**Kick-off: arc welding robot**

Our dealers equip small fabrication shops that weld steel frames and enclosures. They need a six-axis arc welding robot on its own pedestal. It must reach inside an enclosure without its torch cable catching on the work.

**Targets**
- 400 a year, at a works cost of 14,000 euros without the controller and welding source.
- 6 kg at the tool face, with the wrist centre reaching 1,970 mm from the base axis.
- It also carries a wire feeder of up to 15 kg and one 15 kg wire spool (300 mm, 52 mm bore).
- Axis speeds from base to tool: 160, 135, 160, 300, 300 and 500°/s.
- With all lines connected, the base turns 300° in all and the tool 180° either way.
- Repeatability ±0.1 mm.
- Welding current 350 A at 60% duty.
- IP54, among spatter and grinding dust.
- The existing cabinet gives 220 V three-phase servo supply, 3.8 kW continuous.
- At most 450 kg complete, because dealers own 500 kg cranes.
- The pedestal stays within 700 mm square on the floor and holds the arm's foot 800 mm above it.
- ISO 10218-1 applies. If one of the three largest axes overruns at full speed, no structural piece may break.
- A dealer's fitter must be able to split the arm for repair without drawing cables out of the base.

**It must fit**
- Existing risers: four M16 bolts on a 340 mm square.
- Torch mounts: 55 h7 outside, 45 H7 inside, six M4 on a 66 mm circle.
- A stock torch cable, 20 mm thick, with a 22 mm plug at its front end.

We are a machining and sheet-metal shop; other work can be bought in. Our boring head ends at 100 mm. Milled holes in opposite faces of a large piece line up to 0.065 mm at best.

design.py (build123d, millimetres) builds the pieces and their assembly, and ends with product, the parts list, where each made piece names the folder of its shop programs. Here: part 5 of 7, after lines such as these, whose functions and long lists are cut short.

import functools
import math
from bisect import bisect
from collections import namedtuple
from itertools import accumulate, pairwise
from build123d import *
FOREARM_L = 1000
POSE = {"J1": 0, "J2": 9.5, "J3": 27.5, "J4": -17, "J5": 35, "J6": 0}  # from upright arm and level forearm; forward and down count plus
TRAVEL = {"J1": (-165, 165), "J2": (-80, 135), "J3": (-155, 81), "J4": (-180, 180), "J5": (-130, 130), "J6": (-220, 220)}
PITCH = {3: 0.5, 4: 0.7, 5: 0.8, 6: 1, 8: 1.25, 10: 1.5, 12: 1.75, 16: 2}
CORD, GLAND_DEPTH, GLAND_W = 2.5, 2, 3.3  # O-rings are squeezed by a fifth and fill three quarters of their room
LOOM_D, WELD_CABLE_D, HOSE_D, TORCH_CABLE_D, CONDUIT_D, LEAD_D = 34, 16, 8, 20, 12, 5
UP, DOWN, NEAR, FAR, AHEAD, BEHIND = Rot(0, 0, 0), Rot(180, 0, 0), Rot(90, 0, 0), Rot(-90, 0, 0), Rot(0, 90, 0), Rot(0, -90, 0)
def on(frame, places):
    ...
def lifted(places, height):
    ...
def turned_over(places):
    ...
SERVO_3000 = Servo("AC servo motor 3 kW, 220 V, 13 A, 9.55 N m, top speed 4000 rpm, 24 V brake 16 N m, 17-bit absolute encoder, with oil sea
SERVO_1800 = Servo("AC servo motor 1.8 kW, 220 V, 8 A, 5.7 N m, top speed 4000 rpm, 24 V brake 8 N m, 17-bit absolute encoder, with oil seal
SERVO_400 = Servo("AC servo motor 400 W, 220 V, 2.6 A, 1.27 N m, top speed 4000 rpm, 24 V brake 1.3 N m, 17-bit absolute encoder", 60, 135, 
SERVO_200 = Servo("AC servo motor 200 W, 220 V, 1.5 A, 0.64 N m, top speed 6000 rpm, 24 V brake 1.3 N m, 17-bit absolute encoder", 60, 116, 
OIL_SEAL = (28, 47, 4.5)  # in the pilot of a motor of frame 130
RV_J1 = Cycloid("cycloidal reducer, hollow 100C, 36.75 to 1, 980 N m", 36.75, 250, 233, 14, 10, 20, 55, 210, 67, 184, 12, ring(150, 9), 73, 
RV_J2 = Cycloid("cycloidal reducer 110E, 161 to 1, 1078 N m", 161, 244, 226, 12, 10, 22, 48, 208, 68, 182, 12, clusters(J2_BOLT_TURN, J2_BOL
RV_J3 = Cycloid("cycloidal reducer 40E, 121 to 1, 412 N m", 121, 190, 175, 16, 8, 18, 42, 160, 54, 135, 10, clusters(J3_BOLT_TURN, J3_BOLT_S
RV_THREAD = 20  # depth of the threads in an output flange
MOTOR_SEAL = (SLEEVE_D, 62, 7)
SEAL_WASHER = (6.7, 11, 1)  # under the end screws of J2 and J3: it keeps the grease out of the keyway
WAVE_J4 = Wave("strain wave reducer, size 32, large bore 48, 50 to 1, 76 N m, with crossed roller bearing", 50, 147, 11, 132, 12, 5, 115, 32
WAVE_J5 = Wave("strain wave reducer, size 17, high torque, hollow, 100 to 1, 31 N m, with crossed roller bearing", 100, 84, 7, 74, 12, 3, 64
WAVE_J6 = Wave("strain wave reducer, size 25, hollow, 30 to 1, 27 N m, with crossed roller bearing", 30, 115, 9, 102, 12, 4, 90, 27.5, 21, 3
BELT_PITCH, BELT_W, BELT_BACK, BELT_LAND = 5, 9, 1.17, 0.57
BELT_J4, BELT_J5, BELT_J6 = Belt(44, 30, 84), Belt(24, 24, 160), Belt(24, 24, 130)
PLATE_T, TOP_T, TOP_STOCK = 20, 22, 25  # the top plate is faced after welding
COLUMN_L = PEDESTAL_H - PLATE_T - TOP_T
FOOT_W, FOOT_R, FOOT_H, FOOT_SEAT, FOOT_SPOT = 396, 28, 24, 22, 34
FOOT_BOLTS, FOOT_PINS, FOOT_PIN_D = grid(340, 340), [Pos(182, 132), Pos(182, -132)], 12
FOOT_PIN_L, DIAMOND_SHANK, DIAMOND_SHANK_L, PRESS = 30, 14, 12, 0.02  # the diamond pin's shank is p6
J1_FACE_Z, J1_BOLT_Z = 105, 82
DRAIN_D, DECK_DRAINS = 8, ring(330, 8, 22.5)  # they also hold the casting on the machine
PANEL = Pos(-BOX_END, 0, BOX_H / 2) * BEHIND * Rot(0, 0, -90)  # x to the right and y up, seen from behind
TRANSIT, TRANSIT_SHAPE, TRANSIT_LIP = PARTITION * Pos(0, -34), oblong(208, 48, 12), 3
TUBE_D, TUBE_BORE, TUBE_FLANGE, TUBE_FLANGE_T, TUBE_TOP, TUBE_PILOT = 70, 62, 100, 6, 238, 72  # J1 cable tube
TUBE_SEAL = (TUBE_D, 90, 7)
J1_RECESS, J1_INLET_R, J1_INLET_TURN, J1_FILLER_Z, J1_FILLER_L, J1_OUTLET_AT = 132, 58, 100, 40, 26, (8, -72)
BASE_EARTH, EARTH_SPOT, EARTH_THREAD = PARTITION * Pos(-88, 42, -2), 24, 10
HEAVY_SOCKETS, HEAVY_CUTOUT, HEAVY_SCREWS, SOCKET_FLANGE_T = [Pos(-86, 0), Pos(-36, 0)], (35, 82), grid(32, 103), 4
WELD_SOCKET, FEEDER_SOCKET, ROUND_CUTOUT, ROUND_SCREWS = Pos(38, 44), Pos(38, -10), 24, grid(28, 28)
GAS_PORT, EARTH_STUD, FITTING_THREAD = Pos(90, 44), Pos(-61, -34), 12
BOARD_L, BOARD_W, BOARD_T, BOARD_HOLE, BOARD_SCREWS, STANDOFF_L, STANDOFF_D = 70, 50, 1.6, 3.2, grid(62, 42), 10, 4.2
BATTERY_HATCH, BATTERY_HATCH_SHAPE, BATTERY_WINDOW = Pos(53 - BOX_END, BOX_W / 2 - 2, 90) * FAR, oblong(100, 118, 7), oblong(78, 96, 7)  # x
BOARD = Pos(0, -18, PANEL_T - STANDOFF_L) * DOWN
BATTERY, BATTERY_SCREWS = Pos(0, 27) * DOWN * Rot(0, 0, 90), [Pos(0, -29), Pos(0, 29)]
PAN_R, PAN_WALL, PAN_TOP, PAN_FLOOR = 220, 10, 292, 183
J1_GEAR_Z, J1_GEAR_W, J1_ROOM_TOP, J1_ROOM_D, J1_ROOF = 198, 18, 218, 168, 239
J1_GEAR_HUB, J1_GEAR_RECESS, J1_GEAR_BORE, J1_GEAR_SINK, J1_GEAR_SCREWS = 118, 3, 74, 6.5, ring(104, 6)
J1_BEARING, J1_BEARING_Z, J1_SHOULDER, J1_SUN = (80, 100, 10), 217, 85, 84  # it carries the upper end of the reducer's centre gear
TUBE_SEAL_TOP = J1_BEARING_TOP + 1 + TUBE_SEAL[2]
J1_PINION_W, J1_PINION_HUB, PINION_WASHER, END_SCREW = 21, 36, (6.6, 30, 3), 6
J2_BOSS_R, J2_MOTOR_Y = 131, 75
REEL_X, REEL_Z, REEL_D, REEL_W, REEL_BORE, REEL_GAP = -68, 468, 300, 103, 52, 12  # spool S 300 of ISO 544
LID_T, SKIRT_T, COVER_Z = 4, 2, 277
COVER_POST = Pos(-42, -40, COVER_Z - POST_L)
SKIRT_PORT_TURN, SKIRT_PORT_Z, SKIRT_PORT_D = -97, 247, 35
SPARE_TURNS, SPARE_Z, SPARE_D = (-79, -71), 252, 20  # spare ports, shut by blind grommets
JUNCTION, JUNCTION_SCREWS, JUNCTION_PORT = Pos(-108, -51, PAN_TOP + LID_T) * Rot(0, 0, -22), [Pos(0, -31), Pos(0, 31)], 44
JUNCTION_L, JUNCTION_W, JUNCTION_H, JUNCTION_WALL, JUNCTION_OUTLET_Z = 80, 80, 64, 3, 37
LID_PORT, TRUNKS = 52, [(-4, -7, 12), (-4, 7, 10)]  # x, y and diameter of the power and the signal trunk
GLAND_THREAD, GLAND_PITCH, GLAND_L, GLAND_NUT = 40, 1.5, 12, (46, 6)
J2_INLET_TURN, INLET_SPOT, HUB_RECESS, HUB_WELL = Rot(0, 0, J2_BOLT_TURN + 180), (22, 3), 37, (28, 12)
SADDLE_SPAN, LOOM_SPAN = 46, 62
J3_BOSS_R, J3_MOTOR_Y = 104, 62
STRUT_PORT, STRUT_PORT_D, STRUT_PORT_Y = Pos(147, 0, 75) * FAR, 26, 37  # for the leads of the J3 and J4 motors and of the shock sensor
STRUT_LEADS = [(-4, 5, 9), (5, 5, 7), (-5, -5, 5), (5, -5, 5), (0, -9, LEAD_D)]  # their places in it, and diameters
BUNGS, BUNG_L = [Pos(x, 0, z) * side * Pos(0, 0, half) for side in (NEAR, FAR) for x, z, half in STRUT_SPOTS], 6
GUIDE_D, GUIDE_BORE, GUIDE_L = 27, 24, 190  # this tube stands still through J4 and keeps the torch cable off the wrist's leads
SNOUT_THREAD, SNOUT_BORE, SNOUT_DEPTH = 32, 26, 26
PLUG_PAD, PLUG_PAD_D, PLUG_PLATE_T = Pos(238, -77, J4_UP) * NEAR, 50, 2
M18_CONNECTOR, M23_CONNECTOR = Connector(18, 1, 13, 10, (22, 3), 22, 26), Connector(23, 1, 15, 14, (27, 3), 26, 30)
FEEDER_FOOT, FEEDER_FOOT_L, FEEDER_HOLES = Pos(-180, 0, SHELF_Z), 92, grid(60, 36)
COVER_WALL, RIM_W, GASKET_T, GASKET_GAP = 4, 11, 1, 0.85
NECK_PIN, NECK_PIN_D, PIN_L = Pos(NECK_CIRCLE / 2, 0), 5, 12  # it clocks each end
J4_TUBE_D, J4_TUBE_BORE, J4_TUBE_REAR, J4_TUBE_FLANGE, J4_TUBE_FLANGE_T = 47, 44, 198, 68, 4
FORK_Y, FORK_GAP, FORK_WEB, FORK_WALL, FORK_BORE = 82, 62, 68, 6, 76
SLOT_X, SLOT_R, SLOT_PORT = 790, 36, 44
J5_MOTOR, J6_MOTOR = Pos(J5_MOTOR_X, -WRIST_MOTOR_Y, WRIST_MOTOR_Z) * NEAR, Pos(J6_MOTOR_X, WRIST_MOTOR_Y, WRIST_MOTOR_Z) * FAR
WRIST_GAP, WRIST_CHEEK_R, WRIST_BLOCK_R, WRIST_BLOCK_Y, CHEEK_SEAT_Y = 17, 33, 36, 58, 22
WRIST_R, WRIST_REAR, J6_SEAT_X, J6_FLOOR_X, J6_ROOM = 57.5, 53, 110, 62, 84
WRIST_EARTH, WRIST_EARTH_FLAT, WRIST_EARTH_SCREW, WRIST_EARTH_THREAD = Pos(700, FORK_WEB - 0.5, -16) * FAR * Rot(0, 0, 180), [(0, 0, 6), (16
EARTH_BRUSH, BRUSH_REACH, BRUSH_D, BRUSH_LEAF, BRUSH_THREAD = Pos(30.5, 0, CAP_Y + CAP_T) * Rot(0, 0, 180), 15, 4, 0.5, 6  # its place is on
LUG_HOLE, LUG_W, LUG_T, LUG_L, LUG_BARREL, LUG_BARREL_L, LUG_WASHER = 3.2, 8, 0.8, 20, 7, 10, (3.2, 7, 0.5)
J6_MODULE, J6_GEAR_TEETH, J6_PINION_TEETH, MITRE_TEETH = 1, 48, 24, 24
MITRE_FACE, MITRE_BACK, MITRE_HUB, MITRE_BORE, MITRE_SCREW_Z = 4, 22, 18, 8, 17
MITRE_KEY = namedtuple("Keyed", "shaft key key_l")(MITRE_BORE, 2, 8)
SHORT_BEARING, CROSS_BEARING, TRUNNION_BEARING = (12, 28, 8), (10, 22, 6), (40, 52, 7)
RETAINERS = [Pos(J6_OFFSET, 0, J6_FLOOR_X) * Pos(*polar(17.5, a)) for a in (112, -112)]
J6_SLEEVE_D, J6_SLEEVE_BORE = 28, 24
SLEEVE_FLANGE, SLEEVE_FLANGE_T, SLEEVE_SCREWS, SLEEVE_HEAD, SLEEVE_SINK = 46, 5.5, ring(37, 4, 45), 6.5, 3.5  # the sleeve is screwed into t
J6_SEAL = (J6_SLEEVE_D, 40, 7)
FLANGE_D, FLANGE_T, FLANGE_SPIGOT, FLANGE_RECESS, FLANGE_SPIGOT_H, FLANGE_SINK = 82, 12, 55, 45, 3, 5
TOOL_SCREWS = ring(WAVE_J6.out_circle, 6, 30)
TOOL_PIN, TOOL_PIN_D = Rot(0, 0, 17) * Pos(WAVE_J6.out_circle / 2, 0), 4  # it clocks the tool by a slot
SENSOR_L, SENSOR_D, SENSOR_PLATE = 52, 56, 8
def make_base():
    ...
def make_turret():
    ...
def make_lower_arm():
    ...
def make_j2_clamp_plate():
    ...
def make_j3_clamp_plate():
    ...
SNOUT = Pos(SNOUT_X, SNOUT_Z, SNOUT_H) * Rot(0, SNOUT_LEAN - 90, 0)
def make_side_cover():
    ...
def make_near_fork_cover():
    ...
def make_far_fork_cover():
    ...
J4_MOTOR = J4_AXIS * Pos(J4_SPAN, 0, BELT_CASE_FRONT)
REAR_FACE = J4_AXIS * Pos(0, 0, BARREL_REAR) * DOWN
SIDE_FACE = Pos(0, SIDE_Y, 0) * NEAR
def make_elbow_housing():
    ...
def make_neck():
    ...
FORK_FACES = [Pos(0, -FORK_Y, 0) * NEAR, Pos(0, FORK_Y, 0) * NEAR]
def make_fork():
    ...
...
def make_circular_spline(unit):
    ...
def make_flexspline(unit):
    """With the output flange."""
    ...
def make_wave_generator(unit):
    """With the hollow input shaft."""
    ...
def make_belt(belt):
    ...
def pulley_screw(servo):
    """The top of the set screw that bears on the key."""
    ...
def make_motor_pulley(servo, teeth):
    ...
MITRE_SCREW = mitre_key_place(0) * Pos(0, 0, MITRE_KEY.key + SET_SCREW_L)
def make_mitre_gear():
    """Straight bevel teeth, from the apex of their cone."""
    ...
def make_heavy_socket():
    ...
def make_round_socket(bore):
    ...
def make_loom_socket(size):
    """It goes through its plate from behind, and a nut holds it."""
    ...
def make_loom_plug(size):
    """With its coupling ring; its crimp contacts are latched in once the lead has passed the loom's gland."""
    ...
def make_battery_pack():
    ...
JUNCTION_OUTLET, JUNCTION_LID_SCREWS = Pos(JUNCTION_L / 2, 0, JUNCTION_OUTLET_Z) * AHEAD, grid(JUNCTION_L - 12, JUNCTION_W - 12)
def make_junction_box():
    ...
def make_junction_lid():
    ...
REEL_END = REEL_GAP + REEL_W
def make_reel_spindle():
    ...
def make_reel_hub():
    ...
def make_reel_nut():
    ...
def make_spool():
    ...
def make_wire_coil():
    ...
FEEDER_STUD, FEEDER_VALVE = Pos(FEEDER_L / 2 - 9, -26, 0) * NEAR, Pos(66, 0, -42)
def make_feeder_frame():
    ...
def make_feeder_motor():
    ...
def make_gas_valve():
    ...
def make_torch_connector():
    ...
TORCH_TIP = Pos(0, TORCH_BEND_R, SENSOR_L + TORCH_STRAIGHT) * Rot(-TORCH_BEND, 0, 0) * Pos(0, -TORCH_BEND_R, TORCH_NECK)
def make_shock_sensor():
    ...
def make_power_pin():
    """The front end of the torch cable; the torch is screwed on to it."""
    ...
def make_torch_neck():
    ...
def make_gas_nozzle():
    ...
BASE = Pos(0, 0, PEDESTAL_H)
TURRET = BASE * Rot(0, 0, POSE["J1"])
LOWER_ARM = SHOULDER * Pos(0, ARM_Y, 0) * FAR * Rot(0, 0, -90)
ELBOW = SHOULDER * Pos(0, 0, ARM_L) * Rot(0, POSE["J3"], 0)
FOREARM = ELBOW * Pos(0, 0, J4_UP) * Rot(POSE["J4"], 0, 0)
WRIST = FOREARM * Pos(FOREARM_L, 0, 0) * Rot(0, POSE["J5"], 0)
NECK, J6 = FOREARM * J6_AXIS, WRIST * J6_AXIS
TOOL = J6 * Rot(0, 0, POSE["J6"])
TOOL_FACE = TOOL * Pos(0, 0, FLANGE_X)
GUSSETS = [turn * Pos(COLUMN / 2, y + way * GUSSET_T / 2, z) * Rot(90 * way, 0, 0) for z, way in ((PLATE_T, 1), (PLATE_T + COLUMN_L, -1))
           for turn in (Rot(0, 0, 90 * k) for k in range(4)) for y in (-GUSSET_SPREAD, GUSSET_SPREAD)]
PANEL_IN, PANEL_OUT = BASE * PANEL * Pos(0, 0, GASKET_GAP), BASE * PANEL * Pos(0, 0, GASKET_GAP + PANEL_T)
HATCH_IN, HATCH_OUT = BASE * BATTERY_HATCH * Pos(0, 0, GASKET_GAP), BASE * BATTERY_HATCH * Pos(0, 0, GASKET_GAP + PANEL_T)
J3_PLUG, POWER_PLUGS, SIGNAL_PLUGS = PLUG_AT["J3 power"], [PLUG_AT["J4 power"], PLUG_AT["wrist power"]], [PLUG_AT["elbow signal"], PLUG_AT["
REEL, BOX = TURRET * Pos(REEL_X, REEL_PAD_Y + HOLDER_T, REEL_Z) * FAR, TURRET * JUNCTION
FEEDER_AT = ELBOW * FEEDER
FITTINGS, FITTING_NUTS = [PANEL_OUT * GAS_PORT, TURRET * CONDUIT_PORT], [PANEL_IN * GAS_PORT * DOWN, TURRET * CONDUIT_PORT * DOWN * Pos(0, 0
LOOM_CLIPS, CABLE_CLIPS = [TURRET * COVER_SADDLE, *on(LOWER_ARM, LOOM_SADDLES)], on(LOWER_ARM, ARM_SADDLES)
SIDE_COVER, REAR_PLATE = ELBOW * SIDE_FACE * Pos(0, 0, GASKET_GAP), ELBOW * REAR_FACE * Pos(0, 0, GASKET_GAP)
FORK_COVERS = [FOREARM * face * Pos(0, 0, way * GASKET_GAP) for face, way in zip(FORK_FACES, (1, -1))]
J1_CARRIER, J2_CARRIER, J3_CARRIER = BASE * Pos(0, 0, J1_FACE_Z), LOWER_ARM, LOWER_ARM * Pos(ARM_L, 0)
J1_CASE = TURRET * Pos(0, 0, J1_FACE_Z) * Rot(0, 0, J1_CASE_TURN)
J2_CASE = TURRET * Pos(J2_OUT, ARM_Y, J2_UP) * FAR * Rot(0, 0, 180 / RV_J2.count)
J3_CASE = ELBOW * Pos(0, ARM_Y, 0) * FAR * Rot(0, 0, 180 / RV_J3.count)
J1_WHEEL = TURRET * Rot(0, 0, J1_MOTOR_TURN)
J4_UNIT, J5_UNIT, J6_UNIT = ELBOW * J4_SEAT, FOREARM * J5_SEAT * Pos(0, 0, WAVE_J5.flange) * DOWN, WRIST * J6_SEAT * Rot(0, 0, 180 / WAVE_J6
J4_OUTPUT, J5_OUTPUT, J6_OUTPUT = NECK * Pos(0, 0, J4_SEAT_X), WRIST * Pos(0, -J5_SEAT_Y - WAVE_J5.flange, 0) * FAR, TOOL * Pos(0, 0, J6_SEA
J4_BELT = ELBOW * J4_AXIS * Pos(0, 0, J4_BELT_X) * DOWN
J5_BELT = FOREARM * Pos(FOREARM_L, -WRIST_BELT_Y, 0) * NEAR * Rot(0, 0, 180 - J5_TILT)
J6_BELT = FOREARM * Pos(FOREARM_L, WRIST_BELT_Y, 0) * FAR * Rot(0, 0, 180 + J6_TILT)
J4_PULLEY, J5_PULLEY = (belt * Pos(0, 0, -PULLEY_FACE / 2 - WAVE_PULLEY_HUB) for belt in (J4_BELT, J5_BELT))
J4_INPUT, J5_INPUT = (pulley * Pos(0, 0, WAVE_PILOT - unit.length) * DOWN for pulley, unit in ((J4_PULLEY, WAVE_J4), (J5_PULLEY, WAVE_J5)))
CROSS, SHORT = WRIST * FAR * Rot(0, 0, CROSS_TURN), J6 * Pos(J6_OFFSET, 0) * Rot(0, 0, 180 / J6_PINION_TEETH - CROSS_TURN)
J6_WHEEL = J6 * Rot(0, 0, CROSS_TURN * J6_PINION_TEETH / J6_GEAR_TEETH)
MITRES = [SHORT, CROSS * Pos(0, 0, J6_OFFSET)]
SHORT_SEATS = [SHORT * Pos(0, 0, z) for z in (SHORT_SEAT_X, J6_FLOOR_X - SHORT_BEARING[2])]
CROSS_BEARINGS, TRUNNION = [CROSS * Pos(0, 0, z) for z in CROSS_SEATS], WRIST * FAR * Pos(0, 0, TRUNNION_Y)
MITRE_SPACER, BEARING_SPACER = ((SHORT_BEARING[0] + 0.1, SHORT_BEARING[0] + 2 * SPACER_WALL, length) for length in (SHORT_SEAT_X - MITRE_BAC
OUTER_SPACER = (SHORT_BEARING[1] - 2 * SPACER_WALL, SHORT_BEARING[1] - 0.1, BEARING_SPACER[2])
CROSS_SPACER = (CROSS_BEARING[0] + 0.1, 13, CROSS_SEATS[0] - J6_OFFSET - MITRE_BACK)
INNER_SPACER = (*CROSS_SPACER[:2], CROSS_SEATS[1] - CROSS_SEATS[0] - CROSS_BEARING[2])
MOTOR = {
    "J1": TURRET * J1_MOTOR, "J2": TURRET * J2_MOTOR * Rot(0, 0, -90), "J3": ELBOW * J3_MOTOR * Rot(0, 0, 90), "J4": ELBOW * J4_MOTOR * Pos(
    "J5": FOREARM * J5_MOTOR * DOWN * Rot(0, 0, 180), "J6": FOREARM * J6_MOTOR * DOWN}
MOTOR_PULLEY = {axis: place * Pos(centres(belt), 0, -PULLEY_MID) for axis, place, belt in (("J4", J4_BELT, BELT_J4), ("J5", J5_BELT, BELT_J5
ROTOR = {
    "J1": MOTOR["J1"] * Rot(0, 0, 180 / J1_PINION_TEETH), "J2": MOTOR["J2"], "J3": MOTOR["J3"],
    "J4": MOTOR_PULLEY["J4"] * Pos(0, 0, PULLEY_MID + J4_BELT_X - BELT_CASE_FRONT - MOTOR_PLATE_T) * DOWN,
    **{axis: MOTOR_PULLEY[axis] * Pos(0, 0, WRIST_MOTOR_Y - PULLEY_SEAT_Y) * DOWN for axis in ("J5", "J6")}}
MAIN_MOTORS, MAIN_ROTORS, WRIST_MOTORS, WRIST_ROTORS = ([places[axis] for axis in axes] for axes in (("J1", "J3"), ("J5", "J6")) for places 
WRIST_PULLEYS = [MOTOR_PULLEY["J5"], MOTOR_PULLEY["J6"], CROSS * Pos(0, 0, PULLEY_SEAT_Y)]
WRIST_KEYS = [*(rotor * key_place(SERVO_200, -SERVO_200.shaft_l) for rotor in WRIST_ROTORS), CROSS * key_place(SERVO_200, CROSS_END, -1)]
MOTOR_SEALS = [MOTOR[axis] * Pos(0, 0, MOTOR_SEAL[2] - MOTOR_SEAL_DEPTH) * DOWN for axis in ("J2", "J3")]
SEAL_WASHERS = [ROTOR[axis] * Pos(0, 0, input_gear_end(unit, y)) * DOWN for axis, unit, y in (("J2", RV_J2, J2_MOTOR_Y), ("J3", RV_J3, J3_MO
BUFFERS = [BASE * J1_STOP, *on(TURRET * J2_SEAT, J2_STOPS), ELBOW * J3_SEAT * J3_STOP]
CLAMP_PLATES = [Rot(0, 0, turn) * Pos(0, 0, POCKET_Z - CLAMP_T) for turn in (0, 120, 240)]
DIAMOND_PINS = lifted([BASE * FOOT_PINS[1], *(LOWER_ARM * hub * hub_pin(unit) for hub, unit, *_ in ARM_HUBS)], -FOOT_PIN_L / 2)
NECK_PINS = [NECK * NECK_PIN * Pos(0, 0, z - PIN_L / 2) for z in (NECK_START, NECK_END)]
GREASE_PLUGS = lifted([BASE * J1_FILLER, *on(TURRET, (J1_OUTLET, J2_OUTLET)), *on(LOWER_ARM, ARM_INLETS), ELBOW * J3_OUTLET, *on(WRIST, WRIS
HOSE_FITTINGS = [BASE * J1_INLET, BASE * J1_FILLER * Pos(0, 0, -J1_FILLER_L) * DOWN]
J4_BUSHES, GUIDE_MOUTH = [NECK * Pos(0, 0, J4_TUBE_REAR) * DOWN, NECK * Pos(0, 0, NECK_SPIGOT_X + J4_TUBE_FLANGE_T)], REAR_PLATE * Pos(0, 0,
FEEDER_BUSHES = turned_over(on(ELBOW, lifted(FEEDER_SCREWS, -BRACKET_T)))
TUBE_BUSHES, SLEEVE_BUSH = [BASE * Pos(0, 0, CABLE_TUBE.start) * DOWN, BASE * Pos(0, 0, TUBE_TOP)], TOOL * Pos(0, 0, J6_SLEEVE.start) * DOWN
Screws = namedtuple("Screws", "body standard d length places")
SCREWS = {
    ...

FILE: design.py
    "Flange screw": Screws("flange", CAP, 4, 14, on(TOOL_FACE, lifted(output_screws(WAVE_J6), -FLANGE_SINK))),
    "Sleeve screw": Screws("flange", CAP, 3, 8, on(TOOL_FACE, lifted(SLEEVE_SCREWS, -SLEEVE_SINK))),
    "Torch screw": Screws("flange", CAP, 4, 16, on(TOOL_FACE, lifted(TOOL_SCREWS, SENSOR_PLATE)))}


def screws(name):
    _, standard, d, length, places = SCREWS[name]
    return [place * make_screw(standard, d, length) for place in places]


# ---------------------------------------------------------------- words for the product
TEAL, NAVY, BLACK = "#14729c paint", "#0c4f80 paint", "#1b1c1f paint"
COPIES = {"Gusset": len(GUSSETS), "Foot washer": 4, "Controller socket": 2, "Standoff": 4, "Grease plug": len(GREASE_PLUGS), "Tube bush": 2, "Hub O-ring": 2, "Bung": len(BUNGS), "Insulating bush": 4, "Cable saddle": 2,
          "J2 clamp plate": 3, "J3 clamp plate": 3, "Hose fitting": 2, "J4 tube bush": 2, "Feeder washer": 4, "Blind grommet": len(SPARE_PORTS), "Socket nut": len(POWER_PLUGS + SIGNAL_PLUGS),
          **{f"{kind} {half}": 2 for kind in ("Power", "Signal") for half in ("socket", "plug")},
          "Fork gasket": 2, "Wrist motor plate": 2, "Retainer washer": 2, **{f"{shaft} shaft {side} ring": 2 for shaft in ("Cross", "Pinion") for side in ("inner", "outer")},
          **{f"J{k} {part}": count for k in (1, 2, 3) for part, count in (("main bearing", 2), ("cycloidal disc", 2), ("crankshaft", 3))},
          **{name: len(group.places) for name, group in SCREWS.items()}}

SERVOS = {"Main motor": SERVO_1800, "Shoulder motor": SERVO_3000, "Roll motor": SERVO_400, "Wrist motor": SERVO_200}
MOTOR_OF = {"J1": ("Main motor", 1), "J2": ("Shoulder motor", 1), "J3": ("Main motor", 2), "J4": ("Roll motor", 1), "J5": ("Wrist motor", 1), "J6": ("Wrist motor", 2)}


def point(place):
    return [round(v, 3) for v in place.position]


def way(place, sign=1):
    return [round(sign * v, 6) for v in place.z_axis.direction]


def every(*names):
    """All copies of these pieces; a copy's own name stands for itself."""
    return [copy for name in names for copy in ([name] if name.rpartition("-")[2].isdigit() else [f"{name}-{k + 1}" for k in range(COPIES.get(name, 1))])]


def stator(axis):
    name, k = MOTOR_OF[axis]
    parts = ("stator", "housing", "brake", "encoder") + ("oil seal",) * (SERVOS[name].frame > 100)
    return [f"{name} {part}-{k}" for part in parts] + [f"{name} bearing-{2 * k - 1}", f"{name} bearing-{2 * k}"]


def rotor(axis):
    return "{} rotor-{}".format(*MOTOR_OF[axis])


def case(axis):
    return every(f"{axis} reducer case", f"{axis} case O-ring", f"{axis} main bearing") if axis < "J4" else every(f"{axis} circular spline", f"{axis} crossed roller bearing")


def output(axis):
    return every(f"{axis} reducer carrier", f"{axis} cycloidal disc", f"{axis} crankshaft") if axis < "J4" else every(f"{axis} flexspline")


def reducer(axis):
    return case(axis) + output(axis) + every(f"{axis} input gear" if axis < "J4" else f"{axis} wave generator")


def threads(places, d, depth, male=False, pitch=None):
    return [{"male": male, "d": d, "pitch": pitch or PITCH[d], "from": point(place), "to": point(place * Pos(0, 0, -depth))} for place in places]


def made(name, material, finish):
    return {name: {"folder": name.lower().replace(" ", "_"), "material": material, "finish": finish}}


def bought(name, sold_as, material, finish, grams, **more):
    return {name: {"bought": sold_as, "material": material, "finish": finish, "grams": round(grams, 1), **more}}


def servo_pieces(name, servo):
    end = {"threads": threads([Pos(0, 0, -servo.shaft_l) * DOWN], END_SCREW, 3 * END_SCREW)} if servo.frame > 100 else {}
    shares = (("housing", "aluminium", BLACK, 0.22, {}), ("stator", "electrical steel", "copper", 0.36, {}), ("rotor", "steel", "bright steel", 0.24, end),
              ("brake", "steel", "zinc steel", 0.13, {}), ("encoder", "plastic", "dark green plastic", 0.01, {}), ("bearing", "bearing steel", "bright steel", 0.02, {}))
    shares += (("oil seal", "rubber", "black rubber", 0.001, {}),) * (servo.frame > 100)
    return {k: v for part, material, finish, share, more in shares for k, v in bought(f"{name} {part}", servo.name, material, finish, share * servo.grams, **more).items()}


def cycloid_pieces(axis, unit):
    sleeve = {"threads": threads(lifted(J1_GEAR_SCREWS, J1_GEAR_Z + J1_GEAR_RECESS - J1_FACE_Z), 6, 13)} if unit is RV_J1 else {}
    shares = (("reducer case", "blackened steel", 0.29, {}), ("reducer carrier", "grey steel", 0.34, {"threads": threads(turned_over(unit.bolts), unit.bolt, RV_THREAD)}),
              ("main bearing", "bright steel", 0.03, {}), ("cycloidal disc", "bright steel", 0.1, {}), ("crankshaft", "grey steel", 0.008 if unit is RV_J1 else 0.028, {}), ("input gear", "grey steel", 0.035, sleeve))
    seal = bought(f"{axis} case O-ring", unit.name, "rubber", "black rubber", 0.019 * unit.body)
    return seal | {k: v for part, finish, share, more in shares for k, v in bought(f"{axis} {part}", unit.name, "alloy steel", finish, share * unit.grams, **more).items()}


def wave_pieces(axis, unit):
    out = threads(lifted(output_screws(unit), unit.out), unit.out_screw, WAVE_THREAD)
    hub = threads(on(Pos(0, 0, -unit.length) * DOWN, input_screws(unit)), unit.in_screw, unit.length - unit.depth - WAVE_GAP)
    shares = (("circular spline", "grey steel", 0.52, {}), ("crossed roller bearing", "bright steel", 0.01, {}), ("flexspline", "bright steel", 0.28, {"threads": out}), ("wave generator", "bright steel", 0.18, {"threads": hub}))
    return {k: v for part, finish, share, more in shares for k, v in bought(f"{axis} {part}", unit.name, "alloy steel", finish, share * unit.grams, **more).items()}


def belt_piece(axis, belt):
    length = belt.teeth * BELT_PITCH
    return bought(f"{axis} belt", f"timing belt HTD 5M, 5 mm pitch, {BELT_W} wide, endless, {length} long, {belt.teeth} teeth", "rubber", "black rubber", 0.031 * length, flexible=True)


def pulley_piece(name, servo, teeth, grams):
    return bought(name, f"timing pulley HTD 5M, {teeth} teeth, {BELT_W} mm belt, bore {servo.shaft}, keyway", "aluminium 6061", "aluminium", grams,
                  threads=threads([pulley_screw(servo) * Pos(0, 0, 1.5)], SET_SCREW, SET_SCREW_L + 1))


def hinge(name, base, moves, place, **more):
    travel = {"range": [end - POSE[name] for end in TRAVEL[name]]} if name in TRAVEL else {}
    return {"name": name, "type": "hinge", "on": base, "moves": moves, "at": point(place), "axis": way(place), **travel, **more}


def put(place, travel, *names, sign=1):
    """They come along the place's z."""
    return {"put": [copy for name in names for copy in ([name] if name[0] == "@" else every(name))], "from": way(place, sign), "travel": travel}


def first(*names):
    return {"put": [copy for name in names for copy in ([name] if name[0] == "@" else every(name))]}


def drive_in(name, *numbers, travel=300):
    """A step for each way in which these screws point."""
    ways = {}
    for k, place in enumerate(SCREWS[name].places, 1):
        if k in numbers or not numbers:
            ways.setdefault(tuple(way(place)), []).append(f"{name}-{k}")
    return [{"put": copies, "from": list(along), "travel": travel} for along, copies in ways.items()]


def slip_in(name, middle, *moves):
    """Screws that stand under something: each is drawn along its axis, then by the moves, or else away from the middle."""
    _, _, _, length, places = SCREWS[name]
    away = lambda place: (place.position - middle.position).cross(middle.z_axis.direction).cross(-middle.z_axis.direction).normalized() * 250
    return [{"put": [f"{name}-{k}"], "path": [list(move) for move in (place.z_axis.direction * (length + 6), *(moves or [away(place)]))]} for k, place in enumerate(places, 1)]


def via(body, frame, *spots, shift=(0, 0, 0)):
    """Corners of a cable's way that move with a body."""
    return [(body, (frame * Pos(spot) * Pos(shift)).position) for spot in spots]


def plug(body, place, length):
    """The last two corners of a cable that runs straight into a socket."""
    return via(body, place, (0, 0, length), (0, 0, 0))


def cable(d, finish, corners, most=400):
    """It runs through the corners with the widest bends that fit."""
    spots = [spot for _, spot in corners]
    legs = [b - a for a, b in pairwise(spots)]
    ways = [leg.normalized() for leg in legs]
    turns = [0, *(math.tan(math.radians(a.get_angle(b)) / 2) for a, b in pairwise(ways)), 0]
    fits = [leg.length / max(a + b, 1e-9) for leg, a, b in zip(legs, turns, turns[1:])]
    through = [(corners[0][0], spots[0], ways[0])]
    for k in range(1, len(legs)):
        reach, (before, after) = turns[k] * min(fits[k - 1], fits[k], most), ways[k - 1:k + 1]
        middle = spots[k] + (after - before) * reach / (2 + 2 / math.hypot(1, turns[k]))
        for spot, along in ((spots[k] - before * reach, before), *[(middle, (before + after).normalized())] * (turns[k] > 0.5), (spots[k] + after * reach, after)):
            if min((spot - other).length for other in (through[-1][1], spots[-1])) > 1:
                through.append((corners[k][0], spot, along))
    through.append((corners[-1][0], spots[-1], ways[-1]))
    return {"d": d, "finish": finish, "through": [[body, [round(v, 3) for v in spot], [round(v, 4) for v in along]] for body, spot, along in through]}


def fit(face, d, size="H8", position=0.08):
    """A seat below a face; one that is itself the datum needs no position."""
    return {"at": point(face * Pos(0, 0, -2)), "d": d, "size": size, "ra": 1.6, **({"position": position} if position else {})}


def held(seat, features):
    """A link is measured from the face that it seats on and from its first pilot."""
    return {"general": "ISO 2768-mK", "datums": [point(seat), features[0]["at"]], "features": features}


def group(name, *steps):
    return {"group": name, "steps": list(steps)}


if __name__ == "__main__":
    assembly = Compound(children=[
        Pos(0, 0, 0) * make_floor_plate(),  # Floor plate-1
        Pos(0, 0, PLATE_T) * make_column(),  # Column-1
        Pos(0, 0, PLATE_T + COLUMN_L) * make_top_plate(),  # Top plate-1
        *[place * make_gusset() for place in GUSSETS],  # Gusset
        BASE * FOOT_PINS[0] * Pos(0, 0, -FOOT_PIN_L / 2) * make_dowel_pin(FOOT_PIN_D, FOOT_PIN_L),  # Dowel pin-1
        *[place * make_diamond_pin() for place in DIAMOND_PINS],  # Diamond pin

        BASE * make_base(),  # Base-1
        *[place * make_ring(*FOOT_WASHER) for place in on(BASE, lifted(FOOT_BOLTS, FOOT_SEAT))],  # Foot washer
        BASE * make_cable_tube(),  # Cable tube-1
        *[place * make_edge_bush(TUBE_BORE, TUBE_BORE - 3, 10) for place in TUBE_BUSHES],  # Tube bush
        BASE * Pos(0, 0, J1_BOLT_Z + GLAND_DEPTH / 2) * make_o_ring(TUBE_PILOT),  # Tube O-ring-1
        J1_CARRIER * Pos(0, 0, -GLAND_DEPTH / 2) * make_o_ring(J1_RECESS - 2 * CORD),  # Carrier O-ring-1
        *[place * make_grease_plug() for place in GREASE_PLUGS],  # Grease plug
        *[place * make_hose_fitting() for place in HOSE_FITTINGS],  # Hose fitting
        BASE * TRANSIT * make_cable_transit(),  # Cable transit-1
        BASE * PANEL * make_panel_gasket(),  # Panel gasket-1
        PANEL_IN * make_connector_panel(),  # Connector panel-1
        *[place * make_heavy_socket() for place in on(PANEL_OUT, HEAVY_SOCKETS)],  # Controller socket
        PANEL_OUT * WELD_SOCKET * make_round_socket(13),  # Welding socket-1
        PANEL_OUT * FEEDER_SOCKET * make_round_socket(22),  # Feeder socket-1
        FITTINGS[0] * make_bulkhead_fitting(),  # Bulkhead fitting-1
        FITTINGS[1] * make_bulkhead_fitting(),  # Wire conduit coupling-1
        *[place * make_thin_nut(FITTING_THREAD, 18, 6) for place in FITTING_NUTS],  # Fitting nut
        BASE * BASE_EARTH * make_ring(*EARTH_WASHER),  # Earth washer-1
        PANEL_IN * EARTH_STUD * DOWN * make_ring(*PANEL_WASHER),  # Panel earth washer-1
        BASE * BATTERY_HATCH * make_hatch_gasket(),  # Hatch gasket-1
        HATCH_IN * make_battery_hatch(),  # Battery hatch-1
        *[place * make_ring(3, STANDOFF_D, STANDOFF_L) for place in turned_over(on(HATCH_OUT, STANDOFFS))],  # Standoff
        HATCH_IN * BOARD * make_battery_board(),  # Battery board-1
        HATCH_IN * BATTERY * make_battery_pack(),  # Battery pack-1
        *[place * make_stop_pin() for place in BUFFERS],  # Stop pin
        *[place * make_buffer() for place in BUFFERS],  # Buffer

        TURRET * make_turret(),  # Turret-1
        TURRET * Pos(0, 0, TUBE_SEAL_TOP) * DOWN * make_lip_seal(*TUBE_SEAL),  # Tube seal-1
        J1_WHEEL * make_j1_gear(),  # J1 gear-1
        J1_WHEEL * Pos(0, 0, J1_BEARING_Z) * make_grooved_inner_ring(*J1_BEARING),  # J1 gear inner ring-1
        TURRET * Pos(0, 0, J1_BEARING_Z) * make_floating_outer_ring(*J1_BEARING),  # J1 gear outer ring-1
        ROTOR["J1"] * make_j1_pinion(),  # J1 pinion-1
        ROTOR["J1"] * Pos(0, 0, PINION_END) * DOWN * make_ring(*PINION_WASHER),  # Pinion washer-1
        TURRET * Pos(0, 0, PAN_TOP) * make_turret_lid(),  # Turret lid-1
        TURRET * make_cover_skirt(),  # Cover skirt-1
        TURRET * Pos(0, 0, COVER_Z) * make_cover_top(),  # Cover top-1
        TURRET * SKIRT_PORT * make_grommet(SKIRT_PORT_D, SKIRT_T + 1, [(0, 0, SKIRT_PORT_D - 5)]),  # Skirt grommet-1
        *[place * make_grommet(SPARE_D, SKIRT_T + 0.5, []) for place in on(TURRET, SPARE_PORTS)],  # Blind grommet
        TURRET * COVER_POST * make_cover_post(),  # Cover post-1
        BOX * make_junction_box(),  # Junction box-1
        BOX * Pos(0, 0, JUNCTION_H) * make_junction_lid(),  # Junction lid-1
        BOX * DOWN * make_grommet(JUNCTION_PORT, JUNCTION_WALL, [(x, -y, d) for x, y, d in TRUNKS]),  # Box grommet-1
        BOX * JUNCTION_OUTLET * make_conduit_coupling(GLAND_THREAD, LOOM_D + 0.5),  # Conduit gland-1
        BOX * JUNCTION_OUTLET * DOWN * Pos(0, 0, JUNCTION_WALL) * make_thin_nut(GLAND_THREAD, *GLAND_NUT),  # Gland nut-1
        *[place * make_saddle(LOOM_SPAN, LOOM_D, LOOM_D, LOOM_D / 2 - 0.5) for place in LOOM_CLIPS],  # Loom saddle
        TURRET * HOLDER_FACE * make_reel_holder(),  # Reel holder-1
        TURRET * CONDUIT_ARM * make_conduit_arm(),  # Conduit arm-1
        REEL * make_reel_spindle(),  # Reel spindle-1
        REEL * make_reel_hub(),  # Reel hub-1
        REEL * Pos(0, 0, REEL_END) * make_reel_nut(),  # Reel nut-1
        REEL * Pos(0, 0, REEL_GAP) * make_spool(),  # Spool-1
        REEL * Pos(0, 0, REEL_GAP) * make_wire_coil(),  # Welding wire-1

        LOWER_ARM * make_lower_arm(),  # Lower arm-1
        *[place * make_j2_clamp_plate() for place in on(J2_CARRIER, CLAMP_PLATES)],  # J2 clamp plate
        *[place * make_j3_clamp_plate() for place in on(J3_CARRIER, CLAMP_PLATES)],  # J3 clamp plate
        *[place * make_o_ring(HUB_RECESS - 2 * CORD) for place in lifted((J2_CARRIER, J3_CARRIER), -GLAND_DEPTH / 2)],  # Hub O-ring
        *[place * make_saddle(SADDLE_SPAN, WELD_CABLE_D + HOSE_D + 3, WELD_CABLE_D + 2, HOSE_D / 2) for place in CABLE_CLIPS],  # Cable saddle

        ELBOW * make_elbow_housing(),  # Elbow housing-1
        ELBOW * SIDE_FACE * make_side_gasket(),  # Side gasket-1
        SIDE_COVER * make_side_cover(),  # Side cover-1
        SIDE_COVER * SNOUT * make_conduit_coupling(SNOUT_THREAD, SNOUT_BORE),  # Conduit coupling-1
        ELBOW * PLUG_PAD * make_plug_plate(),  # Plug plate-1
        *[place * make_loom_socket(M18_CONNECTOR) for place in POWER_PLUGS],  # Power socket
        *[place * make_loom_socket(M18_CONNECTOR) for place in SIGNAL_PLUGS],  # Signal socket
        *[place * make_thin_nut(M18_CONNECTOR.thread, *M18_CONNECTOR.nut) for place in lifted(POWER_PLUGS + SIGNAL_PLUGS, PLUG_PLATE_T)],  # Socket nut
        *[place * make_loom_plug(M18_CONNECTOR) for place in POWER_PLUGS],  # Power plug
        *[place * make_loom_plug(M18_CONNECTOR) for place in SIGNAL_PLUGS],  # Signal plug
        J3_PLUG * make_loom_socket(M23_CONNECTOR),  # J3 power socket-1
        J3_PLUG * Pos(0, 0, PLUG_PLATE_T) * make_thin_nut(M23_CONNECTOR.thread, *M23_CONNECTOR.nut),  # J3 socket nut-1
        J3_PLUG * make_loom_plug(M23_CONNECTOR),  # J3 power plug-1
        *[place * make_bung(DRAIN_D, BUNG_L) for place in on(ELBOW, BUNGS)],  # Bung
        ELBOW * STRUT_PORT * Pos(0, 0, STRUT_PORT_Y + 2) * make_bung(STRUT_PORT_D, 10, STRUT_LEADS),  # Lead grommet-1
        ELBOW * REAR_FACE * make_rear_gasket(),  # Rear gasket-1
        REAR_PLATE * make_rear_plate(),  # Rear plate-1
        GUIDE_MOUTH * DOWN * make_cable_guide(),  # Cable guide-1
        GUIDE_MOUTH * make_edge_bush(GUIDE_BORE, TORCH_CABLE_D, 8),  # Rear grommet-1
        GUIDE_MOUTH * DOWN * Pos(0, 0, GUIDE_L) * make_edge_bush(GUIDE_BORE, TORCH_CABLE_D + 2, 8),  # Guide bush-1
        ELBOW * J4_MOTOR * make_j4_motor_plate(),  # J4 motor plate-1
        MOTOR_PULLEY["J4"] * make_motor_pulley(SERVO_400, BELT_J4.driver),  # J4 motor pulley-1
        J4_BELT * make_belt(BELT_J4),  # J4 belt-1
        J4_PULLEY * make_j4_pulley(),  # J4 pulley-1
        ELBOW * BRACKET * make_feeder_bracket(),  # Feeder bracket-1
        ELBOW * FEEDER_FOOT * make_feeder_insulator(),  # Feeder insulator-1
        *[place * make_insulating_bush() for place in FEEDER_BUSHES],  # Insulating bush
        *[place * make_ring(*FEEDER_WASHER) for place in lifted(FEEDER_BUSHES, BUSH_COLLAR)],  # Feeder washer
        FEEDER_AT * make_feeder_frame(),  # Feeder frame-1
        FEEDER_AT * make_feeder_motor(),  # Feeder motor-1
        FEEDER_AT * FEEDER_VALVE * make_gas_valve(),  # Gas valve-1
        FEEDER_AT * AHEAD * make_torch_connector(),  # Torch connector-1

        NECK * make_j4_adapter(),  # J4 adapter-1
        NECK * make_j4_tube(),  # J4 tube-1
        *[place * make_edge_bush(J4_TUBE_BORE, J4_TUBE_BORE - 3, 6) for place in J4_BUSHES],  # J4 tube bush
        NECK * make_neck(),  # Neck-1
        *[place * make_dowel_pin(NECK_PIN_D, PIN_L) for place in NECK_PINS],  # Neck pin
        FOREARM * make_fork(),  # Fork-1
        FOREARM * Pos(FOREARM_L, 0, 0) * FAR * EARTH_BRUSH * make_earth_brush(),  # Earth brush-1
        NECK * Pos(0, 0, SLOT_X) * make_grommet(SLOT_PORT, FORK_WALL, [(0, 0, TORCH_CABLE_D + 1)]),  # Fork grommet-1
        *[place * make_fork_gasket() for place in (FOREARM * FORK_FACES[0], FOREARM * FORK_FACES[1] * Pos(0, 0, -GASKET_T))],  # Fork gasket
        FORK_COVERS[0] * make_near_fork_cover(),  # Near fork cover-1
        FORK_COVERS[1] * make_far_fork_cover(),  # Far fork cover-1
        *[place * make_wrist_motor_plate() for place in on(FOREARM, (J5_MOTOR, J6_MOTOR))],  # Wrist motor plate
        *[place * make_motor_pulley(SERVO_200, BELT_J5.driver) for place in WRIST_PULLEYS],  # Wrist pulley
        J5_BELT * make_belt(BELT_J5),  # J5 belt-1
        J6_BELT * make_belt(BELT_J6),  # J6 belt-1
        J5_PULLEY * make_j5_pulley(),  # J5 pulley-1
        FOREARM * Pos(FOREARM_L, 0, 0) * FAR * make_bearing_cap(),  # Bearing cap-1
        TRUNNION * make_outer_ring(*TRUNNION_BEARING),  # Trunnion outer ring-1
        TRUNNION * make_inner_ring(*TRUNNION_BEARING),  # Trunnion inner ring-1

        WRIST * make_wrist_body(),  # Wrist body-1
        FOREARM * WRIST_EARTH * make_earth_lug(),  # Wrist earth lug-1
        FOREARM * WRIST_EARTH * Pos(0, 0, LUG_T) * make_ring(*LUG_WASHER),  # Wrist earth washer-1
        WRIST * FAR * Pos(0, 0, WRIST_GAP) * make_end_cap(),  # End cap-1
        WRIST * FAR * make_bearing_seat(),  # Bearing seat-1

        CROSS * make_cross_shaft(),  # Cross shaft-1
        *[place * make_outer_ring(*CROSS_BEARING) for place in CROSS_BEARINGS],  # Cross shaft outer ring
        *[place * make_inner_ring(*CROSS_BEARING) for place in CROSS_BEARINGS],  # Cross shaft inner ring
        CROSS_BEARINGS[0] * Pos(0, 0, CROSS_BEARING[2]) * make_ring(*INNER_SPACER),  # Inner spacer-1
        MITRES[1] * Pos(0, 0, MITRE_BACK) * make_ring(*CROSS_SPACER),  # Cross shaft spacer-1
        *[place * make_mitre_gear() for place in MITRES],  # Mitre gear
        *[place * mitre_key_place(0) * make_key(MITRE_KEY) for place in MITRES],  # Mitre key
        SHORT * make_pinion_shaft(),  # Pinion shaft-1
        *[place * make_outer_ring(*SHORT_BEARING) for place in SHORT_SEATS],  # Pinion shaft outer ring
        *[place * make_inner_ring(*SHORT_BEARING) for place in SHORT_SEATS],  # Pinion shaft inner ring
        SHORT * Pos(0, 0, MITRE_BACK) * make_ring(*MITRE_SPACER),  # Mitre spacer-1
        SHORT_SEATS[0] * Pos(0, 0, SHORT_BEARING[2]) * make_ring(*BEARING_SPACER),  # Bearing spacer-1
        SHORT_SEATS[0] * Pos(0, 0, SHORT_BEARING[2]) * make_ring(*OUTER_SPACER),  # Outer spacer-1
        *[place * make_ring(*RETAINER_WASHER) for place in on(J6, RETAINERS)],  # Retainer washer
        J6_WHEEL * make_j6_gear(),  # J6 gear-1
        J6 * Pos(0, 0, J6_FLOOR_X - J6_SEAL[2]) * make_lip_seal(*J6_SEAL),  # J6 seal-1
        TOOL * make_j6_sleeve(),  # J6 sleeve-1
        SLEEVE_BUSH * make_edge_bush(J6_SLEEVE_BORE, TORCH_CABLE_D + 1, 8),  # Sleeve bush-1
        TOOL * make_tool_flange(),  # Tool flange-1
        TOOL_FACE * TOOL_PIN * Pos(0, 0, -PIN_L / 2) * make_dowel_pin(TOOL_PIN_D, PIN_L),  # Tool pin-1
        TOOL_FACE * make_shock_sensor(),  # Shock sensor-1
        TOOL_FACE * make_power_pin(),  # Power pin-1
        TOOL_FACE * make_torch_neck(),  # Torch neck-1
        TOOL_FACE * TORCH_TIP * make_gas_nozzle(),  # Gas nozzle-1

        J1_CASE * make_rv_case(RV_J1),  # J1 reducer case-1
        J1_CASE * make_case_ring(RV_J1),  # J1 case O-ring-1
        J1_CARRIER * make_rv_carrier(RV_J1),  # J1 reducer carrier-1
        *[place * make_rv_bearing(RV_J1) for place in on(J1_CASE, rv_bearings(RV_J1))],  # J1 main bearing
        *[place * make_rv_disc(RV_J1) for place in on(J1_CARRIER, rv_discs(RV_J1))],  # J1 cycloidal disc
        *[place * make_rv_crank(RV_J1) for place in on(J1_CARRIER, rv_parts(RV_J1)[-1])],  # J1 crankshaft
        J1_WHEEL * Pos(0, 0, J1_FACE_Z) * make_centre_gear(),  # J1 input gear-1
        J2_CASE * make_rv_case(RV_J2),  # J2 reducer case-1
        J2_CASE * make_case_ring(RV_J2),  # J2 case O-ring-1
        J2_CARRIER * make_rv_carrier(RV_J2),  # J2 reducer carrier-1
        *[place * make_rv_bearing(RV_J2) for place in on(J2_CASE, rv_bearings(RV_J2))],  # J2 main bearing
        *[place * make_rv_disc(RV_J2) for place in on(J2_CARRIER, rv_discs(RV_J2))],  # J2 cycloidal disc
        *[place * make_rv_crank(RV_J2) for place in on(J2_CARRIER, rv_parts(RV_J2)[-1])],  # J2 crankshaft
        ROTOR["J2"] * make_input_gear(RV_J2, J2_MOTOR_Y),  # J2 input gear-1
        J3_CASE * make_rv_case(RV_J3),  # J3 reducer case-1
        J3_CASE * make_case_ring(RV_J3),  # J3 case O-ring-1
        J3_CARRIER * make_rv_carrier(RV_J3),  # J3 reducer carrier-1
        *[place * make_rv_bearing(RV_J3) for place in on(J3_CASE, rv_bearings(RV_J3))],  # J3 main bearing
        *[place * make_rv_disc(RV_J3) for place in on(J3_CARRIER, rv_discs(RV_J3))],  # J3 cycloidal disc
        *[place * make_rv_crank(RV_J3) for place in on(J3_CARRIER, rv_parts(RV_J3)[-1])],  # J3 crankshaft
        ROTOR["J3"] * make_input_gear(RV_J3, J3_MOTOR_Y),  # J3 input gear-1
        J4_UNIT * make_circular_spline(WAVE_J4),  # J4 circular spline-1
        J4_UNIT * make_wave_rollers(WAVE_J4),  # J4 crossed roller bearing-1
        J4_OUTPUT * make_flexspline(WAVE_J4),  # J4 flexspline-1
        J4_INPUT * make_wave_generator(WAVE_J4),  # J4 wave generator-1
        J5_UNIT * make_circular_spline(WAVE_J5),  # J5 circular spline-1
        J5_UNIT * make_wave_rollers(WAVE_J5),  # J5 crossed roller bearing-1
        J5_OUTPUT * make_flexspline(WAVE_J5),  # J5 flexspline-1
        J5_INPUT * make_wave_generator(WAVE_J5),  # J5 wave generator-1
        J6_UNIT * make_circular_spline(WAVE_J6),  # J6 circular spline-1
        J6_UNIT * make_wave_rollers(WAVE_J6),  # J6 crossed roller bearing-1
        J6_OUTPUT * make_flexspline(WAVE_J6),  # J6 flexspline-1
        J6_WHEEL * Pos(0, 0, J6_SEAT_X) * make_wave_generator(WAVE_J6),  # J6 wave generator-1

        *[place * make_servo_housing(SERVO_1800) for place in MAIN_MOTORS],  # Main motor housing
        *[place * make_servo_stator(SERVO_1800) for place in MAIN_MOTORS],  # Main motor stator
        *[place * make_servo_brake(SERVO_1800) for place in MAIN_MOTORS],  # Main motor brake
        *[place * make_servo_encoder(SERVO_1800) for place in MAIN_MOTORS],  # Main motor encoder
        *[place * make_servo_rotor(SERVO_1800) for place in MAIN_ROTORS],  # Main motor rotor
        *[place * OIL_SEAL_SEAT * make_lip_seal(*OIL_SEAL) for place in MAIN_MOTORS],  # Main motor oil seal
        *[place * make_servo_bearing(SERVO_1800) for place in (motor * seat for motor in MAIN_MOTORS for seat in servo_bearings(SERVO_1800))],  # Main motor bearing
        MOTOR["J2"] * make_servo_housing(SERVO_3000),  # Shoulder motor housing-1
        MOTOR["J2"] * make_servo_stator(SERVO_3000),  # Shoulder motor stator-1
        MOTOR["J2"] * make_servo_brake(SERVO_3000),  # Shoulder motor brake-1
        MOTOR["J2"] * make_servo_encoder(SERVO_3000),  # Shoulder motor encoder-1
        ROTOR["J2"] * make_servo_rotor(SERVO_3000),  # Shoulder motor rotor-1
        MOTOR["J2"] * OIL_SEAL_SEAT * make_lip_seal(*OIL_SEAL),  # Shoulder motor oil seal-1
        *[place * make_servo_bearing(SERVO_3000) for place in on(MOTOR["J2"], servo_bearings(SERVO_3000))],  # Shoulder motor bearing
        MOTOR["J4"] * make_servo_housing(SERVO_400),  # Roll motor housing-1
        MOTOR["J4"] * make_servo_stator(SERVO_400),  # Roll motor stator-1
        MOTOR["J4"] * make_servo_brake(SERVO_400),  # Roll motor brake-1
        MOTOR["J4"] * make_servo_encoder(SERVO_400),  # Roll motor encoder-1
        ROTOR["J4"] * make_servo_rotor(SERVO_400),  # Roll motor rotor-1
        *[place * make_servo_bearing(SERVO_400) for place in on(MOTOR["J4"], servo_bearings(SERVO_400))],  # Roll motor bearing
        *[place * make_servo_housing(SERVO_200) for place in WRIST_MOTORS],  # Wrist motor housing
        *[place * make_servo_stator(SERVO_200) for place in WRIST_MOTORS],  # Wrist motor stator
        *[place * make_servo_brake(SERVO_200) for place in WRIST_MOTORS],  # Wrist motor brake
        *[place * make_servo_encoder(SERVO_200) for place in WRIST_MOTORS],  # Wrist motor encoder
        *[place * make_servo_rotor(SERVO_200) for place in WRIST_ROTORS],  # Wrist motor rotor
        *[place * make_servo_bearing(SERVO_200) for place in (motor * seat for motor in WRIST_MOTORS for seat in servo_bearings(SERVO_200))],  # Wrist motor bearing
        *[MOTOR[axis] * DOWN * make_seal_carrier() for axis in ("J2", "J3")],  # Seal carrier
        *[place * make_lip_seal(*MOTOR_SEAL) for place in MOTOR_SEALS],  # Motor seal
        *[place * make_ring(*SEAL_WASHER) for place in SEAL_WASHERS],  # Seal washer
        *[ROTOR[axis] * key_place(SERVO_1800, -SERVO_1800.shaft_l) * make_key(SERVO_1800) for axis in ("J1", "J2", "J3")],  # Main key
        ROTOR["J4"] * key_place(SERVO_400, -SERVO_400.shaft_l) * make_key(SERVO_400),  # Roll key-1
        *[place * make_key(SERVO_200) for place in WRIST_KEYS],  # Wrist key

        *screws("Foot bolt"),  # Foot bolt
        *screws("J1 output bolt"),  # J1 output bolt
        *screws("Cable tube screw"),  # Cable tube screw
        *screws("Panel screw"),  # Panel screw
        *screws("Socket screw"),  # Socket screw
        *screws("Earth screw"),  # Earth screw
        *screws("Panel earth screw"),  # Panel earth screw
        *screws("Board screw"),  # Board screw
        *screws("Battery screw"),  # Battery screw
        *screws("Hatch screw"),  # Hatch screw
        *screws("J1 case screw"),  # J1 case screw
        *screws("J1 gear screw"),  # J1 gear screw
        *screws("J1 end screw"),  # J1 end screw
        *screws("J1 motor screw"),  # J1 motor screw
        *screws("J2 case screw"),  # J2 case screw
        *screws("J2 motor screw"),  # J2 motor screw
        *screws("J2 end screw"),  # J2 end screw
        *screws("Lid screw"),  # Lid screw
        *screws("Skirt screw"),  # Skirt screw
        *screws("Post screw"),  # Post screw
        *screws("Box screw"),  # Box screw
        *screws("Box lid screw"),  # Box lid screw
        *screws("Cover saddle screw"),  # Cover saddle screw
        *screws("Holder screw"),  # Holder screw
        *screws("Spindle screw"),  # Spindle screw
        *screws("Conduit arm screw"),  # Conduit arm screw
        *screws("J2 output bolt"),  # J2 output bolt
        *screws("J3 output bolt"),  # J3 output bolt
        *screws("Saddle screw"),  # Saddle screw
        *screws("J3 case screw"),  # J3 case screw
        *screws("J3 motor screw"),  # J3 motor screw
        *screws("J3 end screw"),  # J3 end screw
        *screws("J4 case screw"),  # J4 case screw
        *screws("J4 pulley screw"),  # J4 pulley screw
        *screws("J4 motor screw"),  # J4 motor screw
        *screws("J4 plate screw"),  # J4 plate screw
        *screws("J4 set screw"),  # J4 set screw
        *screws("Rear plate screw"),  # Rear plate screw
        *screws("Side cover screw"),  # Side cover screw
        *screws("Plug plate screw"),  # Plug plate screw
        *screws("Bracket screw"),  # Bracket screw
        *screws("Feeder screw"),  # Feeder screw
        *screws("Feeder motor screw"),  # Feeder motor screw
        *screws("J4 output screw"),  # J4 output screw
        *screws("J4 tube screw"),  # J4 tube screw
        *screws("Neck screw"),  # Neck screw
        *screws("Fork screw"),  # Fork screw
        *screws("J5 case screw"),  # J5 case screw
        *screws("J5 pulley screw"),  # J5 pulley screw
        *screws("J5 motor screw"),  # J5 motor screw
        *screws("J6 motor screw"),  # J6 motor screw
        *screws("J5 plate screw"),  # J5 plate screw
        *screws("J6 plate screw"),  # J6 plate screw
        *screws("J5 set screw"),  # J5 set screw
        *screws("J6 set screw"),  # J6 set screw
        *screws("Cross shaft set screw"),  # Cross shaft set screw
        *screws("Pinion shaft set screw"),  # Pinion shaft set screw
        *screws("Cap screw"),  # Cap screw
        *screws("Near cover screw"),  # Near cover screw
        *screws("Far cover screw"),  # Far cover screw
        *screws("J5 output screw"),  # J5 output screw
        *screws("Seat screw"),  # Seat screw
        *screws("Retainer screw"),  # Retainer screw
        *screws("Wrist earth screw"),  # Wrist earth screw
        *screws("Earth brush screw"),  # Earth brush screw
        *screws("J6 case screw"),  # J6 case screw
        *screws("J6 gear screw"),  # J6 gear screw
        *screws("Flange screw"),  # Flange screw
        *screws("Sleeve screw"),  # Sleeve screw
        *screws("Torch screw"),  # Torch screw
    ])

    FEEDER_UNIT = "four-roll wire drive plate, with 24 V gas valve"
    TORCH_UNIT = "robot welding torch 350 A, 45 degree neck, with insulating shock sensor"
    REEL_UNIT, WIRE_UNIT, BOX_UNIT = "spool hub with friction brake, for S 300", "welding wire ER70S-6 1.2 mm, 15 kg on spool S 300", f"die-cast junction box {JUNCTION_L} x {JUNCTION_W} x {JUNCTION_H}, empty"
    DRY = ("Earth screw", "Panel earth screw", "Wrist earth screw", "Board screw", "Battery screw")  # they carry current, or bear on plastic that thread lock would crack
    BRIGHT = ("Skirt screw", "Saddle screw", "Cover saddle screw")
    PIECES = [
        *(made(name, "mild steel S235", NAVY) for name in ("Floor plate", "Column", "Top plate", "Gusset")),
        made("Base", "cast iron", TEAL),
        # the castings come from the foundry solution treated and aged, T6
        *(made(name, "aluminium A356", TEAL) for name in ("Turret", "Lower arm", "Elbow housing", "Side cover", "Neck", "Fork", "Near fork cover", "Far fork cover", "Wrist body")),
        *(made(name, "mild steel S235", TEAL) for name in ("Connector panel", "Battery hatch", "Turret lid", "Rear plate", "Cable guide")),
        *(made(name, "mild steel S235", BLACK) for name in ("Cover skirt", "Cover top", "Reel holder")),
        made("Feeder bracket", "structural steel S355", BLACK), made("Conduit arm", "structural steel S355", "zinc steel"),
        *(made(name, "mild steel S235", "zinc steel") for name in ("J4 motor plate", "Wrist motor plate", "Plug plate")),
        *(made(name, "steel C45", "bright steel") for name in ("Cable tube", "Cross shaft", "Bearing seat", "J6 sleeve")),
        *(made(name, "structural steel S355", "blackened steel") for name in ("J2 clamp plate", "J3 clamp plate", "Stop pin")),
        made("Tool flange", "steel C45", "nickel"),
        *(made(name, "case-hardening steel 16MnCr5", "grey steel") for name in ("J1 gear", "J1 pinion", "Pinion shaft", "J6 gear")),
        *(made(name, "aluminium 6061-T6", "aluminium") for name in ("J4 pulley", "J5 pulley", "J4 tube", "Bearing cap", "Seal carrier")),
        made("J4 adapter", "aluminium 6061-T6", TEAL),
        *(made(name, "rubber NBR", "black rubber") for name in ("Panel gasket", "Hatch gasket", "Side gasket", "Rear gasket", "Fork gasket")),
        made("Feeder insulator", "acetal (POM)", "black plastic"),
        made("Battery board", "FR4", "green plastic"),
        *(servo_pieces(name, servo) for name, servo in SERVOS.items()),
        *(cycloid_pieces(axis, unit) for axis, unit in (("J1", RV_J1), ("J2", RV_J2), ("J3", RV_J3))),
        *(wave_pieces(axis, unit) for axis, unit in (("J4", WAVE_J4), ("J5", WAVE_J5), ("J6", WAVE_J6))),
        *(belt_piece(axis, belt) for axis, belt in (("J4", BELT_J4), ("J5", BELT_J5), ("J6", BELT_J6))),
        pulley_piece("J4 motor pulley", SERVO_400, BELT_J4.driver, 66),
        pulley_piece("Wrist pulley", SERVO_200, BELT_J5.driver, 44),
        bought("Mitre gear", f"mitre gear, module {J6_MODULE}, {MITRE_TEETH} teeth, bore {MITRE_BORE}, keyway, hardened", "alloy steel", "grey steel", 22,
               threads=threads([MITRE_SCREW], SET_SCREW, SET_SCREW_L)),
        *(bought(name, "parallel key DIN6885 A {0} x {0} x {1}, steel C45".format(servo.key, servo.key_l), "steel C45", "bright steel", 0.0075 * servo.key**2 * servo.key_l)
          for name, servo in (("Main key", SERVO_1800), ("Roll key", SERVO_400), ("Wrist key", SERVO_200), ("Mitre key", MITRE_KEY))),
        # the seals of the cross shaft's bearings keep the mitre gears' grease off the J6 belt
        *(bought(f"Cross shaft {side} ring", "ball bearing 6900-2RS, 10 x 22 x 6", "bearing steel", "bright steel", grams) for side, grams in (("inner", 3), ("outer", 7))),
        *({f"Pinion shaft {side} ring": {"bought": "BEARING 6001"}} for side in ("inner", "outer")),
